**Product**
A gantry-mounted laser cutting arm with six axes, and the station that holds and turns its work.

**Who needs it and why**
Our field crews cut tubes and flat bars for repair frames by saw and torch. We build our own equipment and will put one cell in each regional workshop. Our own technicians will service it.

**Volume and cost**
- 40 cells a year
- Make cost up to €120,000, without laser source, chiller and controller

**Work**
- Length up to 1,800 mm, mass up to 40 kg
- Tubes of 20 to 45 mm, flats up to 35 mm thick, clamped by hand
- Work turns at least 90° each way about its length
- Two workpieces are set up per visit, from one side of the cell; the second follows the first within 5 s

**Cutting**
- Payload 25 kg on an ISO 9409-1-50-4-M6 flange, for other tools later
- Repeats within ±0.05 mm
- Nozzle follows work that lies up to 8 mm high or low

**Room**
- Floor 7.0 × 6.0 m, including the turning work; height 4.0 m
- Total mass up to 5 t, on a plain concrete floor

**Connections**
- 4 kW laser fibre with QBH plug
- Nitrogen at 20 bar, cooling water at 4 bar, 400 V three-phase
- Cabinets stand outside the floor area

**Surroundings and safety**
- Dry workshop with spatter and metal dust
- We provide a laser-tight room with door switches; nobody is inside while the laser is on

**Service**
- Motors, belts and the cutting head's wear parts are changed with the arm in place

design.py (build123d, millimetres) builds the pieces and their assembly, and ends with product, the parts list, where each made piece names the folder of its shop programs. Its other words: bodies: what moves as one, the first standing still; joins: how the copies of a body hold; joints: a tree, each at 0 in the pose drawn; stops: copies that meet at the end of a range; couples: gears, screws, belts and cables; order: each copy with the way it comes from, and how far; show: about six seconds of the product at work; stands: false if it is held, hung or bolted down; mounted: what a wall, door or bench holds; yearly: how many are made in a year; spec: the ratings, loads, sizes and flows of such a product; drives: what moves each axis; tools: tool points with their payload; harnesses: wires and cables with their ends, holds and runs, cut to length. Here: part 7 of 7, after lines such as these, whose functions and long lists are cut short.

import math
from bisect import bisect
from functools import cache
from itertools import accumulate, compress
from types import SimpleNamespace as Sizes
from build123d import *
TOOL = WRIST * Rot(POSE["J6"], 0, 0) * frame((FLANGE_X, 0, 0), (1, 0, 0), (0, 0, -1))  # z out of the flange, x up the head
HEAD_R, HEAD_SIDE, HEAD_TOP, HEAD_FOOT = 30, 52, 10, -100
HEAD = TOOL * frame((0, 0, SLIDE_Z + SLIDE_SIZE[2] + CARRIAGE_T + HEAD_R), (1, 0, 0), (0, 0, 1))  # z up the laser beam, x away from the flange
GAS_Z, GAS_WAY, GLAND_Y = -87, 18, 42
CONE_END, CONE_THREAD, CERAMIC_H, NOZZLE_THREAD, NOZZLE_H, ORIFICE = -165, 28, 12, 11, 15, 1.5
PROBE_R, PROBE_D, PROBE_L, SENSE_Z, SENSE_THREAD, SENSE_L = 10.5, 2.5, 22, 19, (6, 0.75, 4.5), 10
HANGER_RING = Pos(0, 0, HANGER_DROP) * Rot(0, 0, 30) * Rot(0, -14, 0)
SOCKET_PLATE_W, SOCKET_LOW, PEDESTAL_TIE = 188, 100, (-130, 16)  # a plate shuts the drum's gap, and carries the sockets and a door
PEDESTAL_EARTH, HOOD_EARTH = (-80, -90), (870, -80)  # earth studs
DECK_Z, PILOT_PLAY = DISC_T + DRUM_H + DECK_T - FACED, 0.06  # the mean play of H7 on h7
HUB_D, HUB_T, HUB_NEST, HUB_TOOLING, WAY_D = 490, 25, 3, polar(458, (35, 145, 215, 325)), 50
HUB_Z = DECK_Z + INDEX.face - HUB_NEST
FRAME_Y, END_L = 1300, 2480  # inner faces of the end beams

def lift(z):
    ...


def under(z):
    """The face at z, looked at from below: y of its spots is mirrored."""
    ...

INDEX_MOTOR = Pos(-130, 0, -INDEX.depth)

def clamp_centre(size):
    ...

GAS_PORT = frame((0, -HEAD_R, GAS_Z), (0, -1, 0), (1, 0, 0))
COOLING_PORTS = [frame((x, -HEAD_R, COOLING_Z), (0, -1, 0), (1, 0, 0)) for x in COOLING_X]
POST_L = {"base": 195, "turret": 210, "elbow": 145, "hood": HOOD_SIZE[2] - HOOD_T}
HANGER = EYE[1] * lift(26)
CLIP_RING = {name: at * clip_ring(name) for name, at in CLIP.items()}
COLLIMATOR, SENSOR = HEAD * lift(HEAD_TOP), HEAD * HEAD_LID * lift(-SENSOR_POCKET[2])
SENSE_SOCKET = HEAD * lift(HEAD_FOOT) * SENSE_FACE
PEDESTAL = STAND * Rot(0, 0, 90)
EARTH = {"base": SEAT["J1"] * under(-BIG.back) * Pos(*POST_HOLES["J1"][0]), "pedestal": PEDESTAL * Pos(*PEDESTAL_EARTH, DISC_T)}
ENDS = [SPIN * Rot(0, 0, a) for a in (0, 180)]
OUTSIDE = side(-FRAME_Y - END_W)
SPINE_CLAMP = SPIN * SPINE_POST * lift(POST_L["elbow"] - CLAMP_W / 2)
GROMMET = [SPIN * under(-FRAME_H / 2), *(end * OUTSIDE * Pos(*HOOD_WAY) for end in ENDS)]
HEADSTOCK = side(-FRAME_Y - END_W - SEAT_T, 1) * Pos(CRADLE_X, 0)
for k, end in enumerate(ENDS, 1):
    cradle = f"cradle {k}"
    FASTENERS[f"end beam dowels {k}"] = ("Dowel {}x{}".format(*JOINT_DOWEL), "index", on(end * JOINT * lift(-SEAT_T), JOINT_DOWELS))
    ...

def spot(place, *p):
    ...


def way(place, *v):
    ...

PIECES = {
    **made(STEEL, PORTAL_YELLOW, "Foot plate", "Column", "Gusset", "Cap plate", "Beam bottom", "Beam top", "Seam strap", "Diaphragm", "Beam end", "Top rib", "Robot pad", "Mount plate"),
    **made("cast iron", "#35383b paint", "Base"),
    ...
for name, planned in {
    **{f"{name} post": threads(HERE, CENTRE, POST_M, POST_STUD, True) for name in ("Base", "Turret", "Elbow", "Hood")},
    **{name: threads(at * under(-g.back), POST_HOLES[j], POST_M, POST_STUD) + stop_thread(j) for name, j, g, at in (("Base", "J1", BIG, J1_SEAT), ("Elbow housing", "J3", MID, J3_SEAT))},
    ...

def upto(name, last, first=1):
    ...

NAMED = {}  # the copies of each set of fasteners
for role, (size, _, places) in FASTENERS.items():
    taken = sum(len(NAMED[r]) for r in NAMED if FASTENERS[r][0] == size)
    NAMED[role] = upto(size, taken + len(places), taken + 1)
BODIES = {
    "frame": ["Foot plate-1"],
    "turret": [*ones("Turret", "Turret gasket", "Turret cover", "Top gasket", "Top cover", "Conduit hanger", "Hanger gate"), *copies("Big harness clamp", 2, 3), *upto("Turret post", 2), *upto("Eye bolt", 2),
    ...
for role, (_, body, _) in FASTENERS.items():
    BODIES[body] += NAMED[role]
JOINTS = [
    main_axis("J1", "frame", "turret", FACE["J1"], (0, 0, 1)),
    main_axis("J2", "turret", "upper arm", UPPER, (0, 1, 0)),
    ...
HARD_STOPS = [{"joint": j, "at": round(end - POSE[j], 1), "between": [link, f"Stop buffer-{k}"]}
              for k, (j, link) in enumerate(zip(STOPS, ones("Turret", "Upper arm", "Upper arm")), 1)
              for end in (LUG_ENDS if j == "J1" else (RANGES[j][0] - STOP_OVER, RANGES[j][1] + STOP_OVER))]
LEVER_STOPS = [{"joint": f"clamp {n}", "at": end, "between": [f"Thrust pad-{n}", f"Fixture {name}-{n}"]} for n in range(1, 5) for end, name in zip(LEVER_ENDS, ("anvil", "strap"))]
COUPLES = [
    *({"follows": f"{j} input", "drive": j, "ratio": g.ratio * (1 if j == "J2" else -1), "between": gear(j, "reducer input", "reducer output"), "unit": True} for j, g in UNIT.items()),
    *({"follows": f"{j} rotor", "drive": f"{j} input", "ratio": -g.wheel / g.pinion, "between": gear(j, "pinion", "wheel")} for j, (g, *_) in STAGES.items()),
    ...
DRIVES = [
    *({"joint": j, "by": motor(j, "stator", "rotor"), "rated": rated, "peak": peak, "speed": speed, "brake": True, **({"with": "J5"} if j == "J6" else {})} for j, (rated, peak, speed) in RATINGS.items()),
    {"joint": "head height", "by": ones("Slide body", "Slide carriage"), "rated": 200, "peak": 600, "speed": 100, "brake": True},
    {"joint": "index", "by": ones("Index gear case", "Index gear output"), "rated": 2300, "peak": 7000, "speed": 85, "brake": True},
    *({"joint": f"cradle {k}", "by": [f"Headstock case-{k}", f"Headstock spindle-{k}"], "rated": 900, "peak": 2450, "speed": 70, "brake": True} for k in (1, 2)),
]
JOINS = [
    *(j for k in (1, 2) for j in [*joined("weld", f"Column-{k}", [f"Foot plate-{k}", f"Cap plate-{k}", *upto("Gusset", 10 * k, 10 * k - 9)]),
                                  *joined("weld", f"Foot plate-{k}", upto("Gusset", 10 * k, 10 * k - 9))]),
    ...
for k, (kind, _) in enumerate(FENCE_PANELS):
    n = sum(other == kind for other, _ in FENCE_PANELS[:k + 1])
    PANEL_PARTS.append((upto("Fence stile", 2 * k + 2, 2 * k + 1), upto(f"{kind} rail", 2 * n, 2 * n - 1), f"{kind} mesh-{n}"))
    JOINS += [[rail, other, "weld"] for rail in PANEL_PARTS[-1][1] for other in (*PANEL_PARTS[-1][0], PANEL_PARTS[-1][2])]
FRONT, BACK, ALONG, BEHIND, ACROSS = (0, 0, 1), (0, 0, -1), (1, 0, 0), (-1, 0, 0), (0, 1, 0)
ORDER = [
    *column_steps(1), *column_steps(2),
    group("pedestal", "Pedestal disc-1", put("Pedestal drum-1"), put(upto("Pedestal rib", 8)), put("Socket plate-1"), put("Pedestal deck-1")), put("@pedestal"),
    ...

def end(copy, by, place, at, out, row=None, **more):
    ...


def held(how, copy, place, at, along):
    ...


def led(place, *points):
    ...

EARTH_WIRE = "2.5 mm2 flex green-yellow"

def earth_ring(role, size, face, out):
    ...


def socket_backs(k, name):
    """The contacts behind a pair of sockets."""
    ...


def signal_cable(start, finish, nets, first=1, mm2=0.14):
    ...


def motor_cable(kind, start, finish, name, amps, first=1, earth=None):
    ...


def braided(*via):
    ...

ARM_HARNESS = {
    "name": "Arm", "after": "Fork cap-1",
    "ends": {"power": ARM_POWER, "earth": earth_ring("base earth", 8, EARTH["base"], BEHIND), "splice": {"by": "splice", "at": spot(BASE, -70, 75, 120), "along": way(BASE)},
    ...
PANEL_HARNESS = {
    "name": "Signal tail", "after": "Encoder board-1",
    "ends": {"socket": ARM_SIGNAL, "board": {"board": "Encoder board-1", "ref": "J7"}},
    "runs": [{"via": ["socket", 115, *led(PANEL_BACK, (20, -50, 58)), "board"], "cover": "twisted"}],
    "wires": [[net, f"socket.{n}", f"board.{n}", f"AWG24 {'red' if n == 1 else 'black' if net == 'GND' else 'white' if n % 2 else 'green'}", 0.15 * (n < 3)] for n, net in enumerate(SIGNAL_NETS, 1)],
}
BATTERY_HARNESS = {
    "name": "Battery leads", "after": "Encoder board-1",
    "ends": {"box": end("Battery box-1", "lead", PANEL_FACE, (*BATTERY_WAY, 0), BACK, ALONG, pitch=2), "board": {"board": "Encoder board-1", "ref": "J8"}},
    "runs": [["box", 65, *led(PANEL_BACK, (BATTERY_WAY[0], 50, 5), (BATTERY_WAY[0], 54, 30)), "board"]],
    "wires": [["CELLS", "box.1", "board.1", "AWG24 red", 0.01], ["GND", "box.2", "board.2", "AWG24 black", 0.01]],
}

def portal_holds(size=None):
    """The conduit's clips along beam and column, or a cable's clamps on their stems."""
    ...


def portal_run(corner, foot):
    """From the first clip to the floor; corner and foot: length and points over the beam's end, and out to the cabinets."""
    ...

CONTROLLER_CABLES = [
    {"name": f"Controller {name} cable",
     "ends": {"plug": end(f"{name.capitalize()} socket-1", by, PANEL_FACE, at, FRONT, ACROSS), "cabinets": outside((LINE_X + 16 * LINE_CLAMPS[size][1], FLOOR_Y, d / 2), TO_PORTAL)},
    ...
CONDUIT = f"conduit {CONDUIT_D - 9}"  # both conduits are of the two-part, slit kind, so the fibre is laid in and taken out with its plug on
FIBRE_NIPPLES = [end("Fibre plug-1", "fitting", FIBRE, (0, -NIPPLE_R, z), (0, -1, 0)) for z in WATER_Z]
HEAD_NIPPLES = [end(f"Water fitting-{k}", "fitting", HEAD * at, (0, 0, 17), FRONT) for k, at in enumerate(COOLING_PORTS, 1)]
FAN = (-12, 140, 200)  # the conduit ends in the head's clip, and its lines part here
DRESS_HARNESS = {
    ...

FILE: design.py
    "holds": {**{name: held("by", f"{name.capitalize()} clip-1", at, (0, 0, 0), ALONG) for name, at in CLIP_RING.items()}, **portal_holds(),
              "hanger": held("by", "Conduit hanger-1", HANGER * HANGER_RING, (0, 0, 0), ALONG),
              "gland": held("by", "Cable gland-1", COLLIMATOR, (0, GLAND_Y, 8), FRONT)},
    "runs": [
        *({"via": via, "cover": CONDUIT} for via in (
            ["beam", 1225, [310, -290, 3150], [285, -200, 3345], [190, -10, 3425], [85, 260, 3390],
             *portal_run([1170, [55, 2870, 3400], [45, 3035, 3375], [30, 3110, 3240], [22, 3072, 2980]], [790, [75, 3110, 250], [115, 3260, 85], [130, 3440, 20]])],
            ["beam", 1470, [285, -355, 2625], [220, -440, 2335], [120, -400, 2090], [65, -200, 1985], "hanger"],
            ["hanger", 2050, [80, 420, 1775], [120, 830, 1620], [35, 1060, 1690], [-75, 1000, 1925], [-235, 790, 2150], "elbow"],
            # the wrist's loop has the slack for the whole of J4 to J6, and hangs lower for it
            ["elbow", 2150, [-490, 330, 2170], [-600, 130, 2100], [-620, 110, 1920], [-490, 280, 1740], [-280, 530, 1620], [-220, 790, 1550], "head"])),
        # a bow of 125 radius at its tightest, since a 4 kW fibre needs 100 at rest
        {"via": ["head", 1048, *led(TOOL, FAN, (97, 95, 421), (150, 68, 492), (238, 45, 520), (344, 25, 476), (388, 12, 370), (344, 3, 264)), "fibre"], "cover": "conduit 16"},
        ["head", 240, *led(TOOL, FAN, (-4, 120, 240)), "water in"], ["head", 465, *led(TOOL, FAN, (25, 140, 275), (115, 120, 290), (184, 85, 235)), "water out"],
        ["head", 360, *led(TOOL, FAN, (-8, 145, 255), (-52, 145, 278), (-87, 108, 235)), "gas"],
        ["head", 370, *led(TOOL, FAN, (18, 138, 245), (68, 138, 238), (97, 122, 170)), "slide power"], ["head", 420, *led(TOOL, FAN, (25, 145, 255), (95, 145, 245), (135, 120, 170)), "slide encoder"],
        ["head", 230, *led(TOOL, (-18, 160, 118), (25, 135, 118), (70, 115, 65), (80, 84, 30)), "guard"],
        ["head", 520, *led(TOOL, FAN, (15, 115, 280), (70, 40, 295), (112, -20, 262), (88, -42, 222)), "gland", 38, "sensor"],
    ],
    "cables": [{"kind": "fibre", "d": 6, "from": "cabinets", "to": "fibre"}, {"kind": "PA hose 8x5, 30 bar", "d": 8, "from": "cabinets", "to": "gas"},
               *({"kind": "PU hose 8x6", "d": 8, "from": "cabinets", "to": name} for name in ("water in", "water out")),
               motor_cable("6x0.5 robot cable", "cabinets", "slide power", "slide", 2.5),
               signal_cable("cabinets", "slide encoder", ["slide 5V", "slide 0V", "slide SD+", "slide SD-", "slide VBAT"], 7, 0.25),
               signal_cable("cabinets", "sensor", ["+12V", "GND", "GAP", "GND"], 12),
               signal_cable("cabinets", "guard", ["stop A out", "stop A back", "stop B out", "stop B back"], 16)],
}
WATER_HARNESS = {
    "name": "Water jumper", "after": "Head clip-1", "ends": {"body": HEAD_NIPPLES[0], "plug": FIBRE_NIPPLES[0]},
    "runs": [["body", 250, *led(TOOL, (15, 85, 200), (85, 95, 208), (152, 70, 218)), "plug"]], "cables": [{"kind": "PU hose 8x6", "d": 8, "from": "body", "to": "plug"}],
}
NOZZLE_HARNESS = {  # the board drives the screen with the core's own wave, so the lead adds no capacitance, however it lies
    "name": "Nozzle lead", "after": "Head clip-1",
    "ends": {"board": {"board": "Sensor board-1", "ref": "J2", "exit": way(HEAD, *BACK), "fitted_in_place": True},
             "cone": end("Sense socket-1", "SMA", SENSE_SOCKET, (0, 0, SENSE_L), FRONT, exit=way(HEAD))},
    "holds": {"gland": held("by", "Coax gland-1", HEAD, (0, GLAND_Y, HEAD_FOOT - 3), FRONT)},
    "runs": [["board", 39, "gland", 42, "cone"]],
    "cables": [{"kind": "coax RG178", "d": 1.8, "from": "board", "to": "cone", "amps": 0.001}],
}

STAND_POWER, STAND_SIGNAL = socket_backs(2, "positioner")
INDEX_SOCKETS = PEDESTAL * lift(DECK_Z) * INDEX_MOTOR
STAND_MOTORS = {"index": ("6x1.0 robot cable", 7), "cradle 1": ("6x0.75 robot cable", 3), "cradle 2": ("6x0.75 robot cable", 3)}
# The cradles' cables go in at the headstocks, open ends first, so that no plug passes a hole: straight to the end beam's middle hand hole, straight to the spine's,
# and down the index gear's bore to the pedestal's door. The split grommets are closed round them last. They are clamped with the index axis at 90 degrees, its mid-travel,
# and twist 130 degrees a metre each way on the 700 that lie along the axis; the motor cables bear 264.
STAND_HARNESS = {
    "name": "Positioner", "after": "Thrust pad-4",
    "ends": {"power": STAND_POWER, "signal": STAND_SIGNAL, "earth": earth_ring("pedestal earth", 8, EARTH["pedestal"], BEHIND) | {"after": NAMED["pedestal earth"][0]},
             "index power": end("Index gear case-1", "M23 6", INDEX_SOCKETS, (52, -52, -250), BACK), "index encoder": end("Index gear case-1", "M12 8", INDEX_SOCKETS, (30, 0, -295), BACK, after="Index gear case-1"),
             **{f"cradle {k} {name}": end(f"Headstock case-{k}", by, at * HEADSTOCK, (-200, y, -95), BEHIND, exit=way(at * HEADSTOCK))
                for k, at in enumerate(ENDS, 1) for name, by, y in (("power", "M17 6", 9), ("encoder", "M12 8", -13))}},
    "holds": {"pedestal": held("tie", "Long tie post-2", PEDESTAL, (PEDESTAL_TIE[0], 0, 130), ALONG) | {"after": "Signal socket-2"},
              "spine": held("by", "Spine harness clamp-1", SPINE_CLAMP * clamp_centre("Spine"), (0, 0, 0), ACROSS),
              **{f"beam {k}": held("by", f"Beam grommet-{k}", GROMMET[k], (0, 0, -4), FRONT) | {"after": f"Beam grommet-{k}"} for k in (1, 2)}},
    "runs": [["power", 235, "earth"], ["power", 130, "pedestal"], ["signal", 145, "pedestal"],
             ["pedestal", 220, *led(PEDESTAL, (-75, -15, 160), (-76, -48, 235)), "index power"], ["pedestal", 180, *led(PEDESTAL, (-85, 5, 165), (-97, 0, 230)), "index encoder"],
             braided("pedestal", 978, *led(PEDESTAL, (-30, 0, 170), (0, 0, 300), (0, 0, DECK_Z), (0, 0, HUB_Z + HUB_T)), "spine"),
             *(run for k, at in enumerate(ENDS, 1) for run in (
                 braided("spine", 2400, *led(at, (0, -20, 90), (0, -80, 118), (0, -170, 70), (0, -420, -115), (0, -1000, -128), (20, -FRAME_Y, -85), (200, -1380, -125), (600, -1370, -110), (792, -1400, -20)), f"beam {k}"),
                 [f"beam {k}", 106, f"cradle {k} power"], [f"beam {k}", 115, f"cradle {k} encoder"]))],
    "wires": [["PE", "power.PE1", "earth.1", EARTH_WIRE]],  # each PE terminal takes two wires in a twin ferrule
    "cables": [cable for k, (name, (kind, amps)) in enumerate(STAND_MOTORS.items()) for cable in (
        motor_cable(kind, "power", f"{name} power", name, amps, 6 * k + 1, "PE2" if k else "PE1"),
        signal_cable("signal", f"{name} encoder", [f"{name} {net}" for net in ("5V", "0V", "SD+", "SD-", "VBAT")], 5 * k + 1))],
}
HOOD_STRAPS = [  # each end beam is earthed through its headstock's flange and motor cable
    {"name": f"Hood strap {k}", "after": NAMED[f"beam earth {k}"][0],
     "ends": {"beam": earth_ring(f"beam earth {k}", 8, at, BEHIND), "hood": earth_ring(f"hood earth nut {k}", 5, at * under(POST_L["hood"]), BEHIND)},
     "runs": [["beam", 230, *led(at, (-60, -5, 35), (-50, 20, 70), (-60, -5, 105)), "hood"]],
     "wires": [["PE", "beam.1", "hood.1", EARTH_WIRE]]}
    for k, at in ((k, frame_end * OUTSIDE * Pos(*HOOD_EARTH)) for k, frame_end in enumerate(ENDS, 1))]
HARNESSES = [ARM_HARNESS, PANEL_HARNESS, BATTERY_HARNESS, *CONTROLLER_CABLES, DRESS_HARNESS, WATER_HARNESS, NOZZLE_HARNESS, STAND_HARNESS, *HOOD_STRAPS]

SHOW = [
    {"move": {"J1": -42, "J2": 1, "J3": 3, "J4": 24, "J5": -3, "head height": 8}, "seconds": 0.8},
    {"move": {"head height": -8}, "seconds": 0.3},
    {"move": {"J1": -58, "J3": -1, "J4": 29, "J5": 0}, "seconds": 0.8, "steady": True},
    {"move": {"J1": -65, "J2": 0, "J4": 10, "J5": 2, "J6": 18}, "seconds": 0.6},
    {"move": {"J1": -61, "J2": -6, "J3": 6, "J4": -15, "J5": 16, "J6": -6, "cradle 1": 12}, "seconds": 0.7},
    {"move": {"J1": 45, "J2": 10, "J3": 25, "J4": 0, "J5": -35, "J6": 0, "head height": 0, "cradle 1": 0}, "seconds": 1.1},
    {"move": {"index": 180, "cradle 2": 20}, "seconds": 3},
]

product = {
    "name": "Gantry-mounted six-axis laser cutting arm",
    "yearly": 40,
    "pieces": PIECES,
    "bodies": BODIES,
    "joins": JOINS,
    "joints": JOINTS,
    "stops": HARD_STOPS + LEVER_STOPS,
    "couples": COUPLES,
    "drives": DRIVES,
    "tools": [{"on": "Tool flange-1", "at": spot(TOOL), "payload_kg": 25}],
    "order": ORDER,
    "harnesses": HARNESSES,
    "show": SHOW,
    "stands": False,
    # the floor holds these, by anchors that are drawn only above it; the tray just stands on it, and is pulled out to be emptied
    "mounted": [*upto("Foot plate", 2), "Pedestal disc-1", "Slag tray-1", *upto("Fence foot", 8), *NAMED["anchors"], *NAMED["fence anchors"]],
    "spec": {"grams": 4300000,  # an estimate: portal 2,300 kg, positioner 1,500, tray and fence 280, arm 210, head 10
             "volts": 400,
             "flows": [{"of": "nitrogen", "bar": 20, "in": spot(HEAD * GAS_PORT, 0, 0, 18), "out": spot(HEAD, 0, 0, CONE_END - CERAMIC_H - NOZZLE_H + 1), "bore": ORIFICE},
                       {"of": "water", "bar": 4, "in": spot(HEAD * COOLING_PORTS[0], 0, 0, 15), "out": spot(HEAD * COOLING_PORTS[1], 0, 0, 15), "bore": 3}]},
}
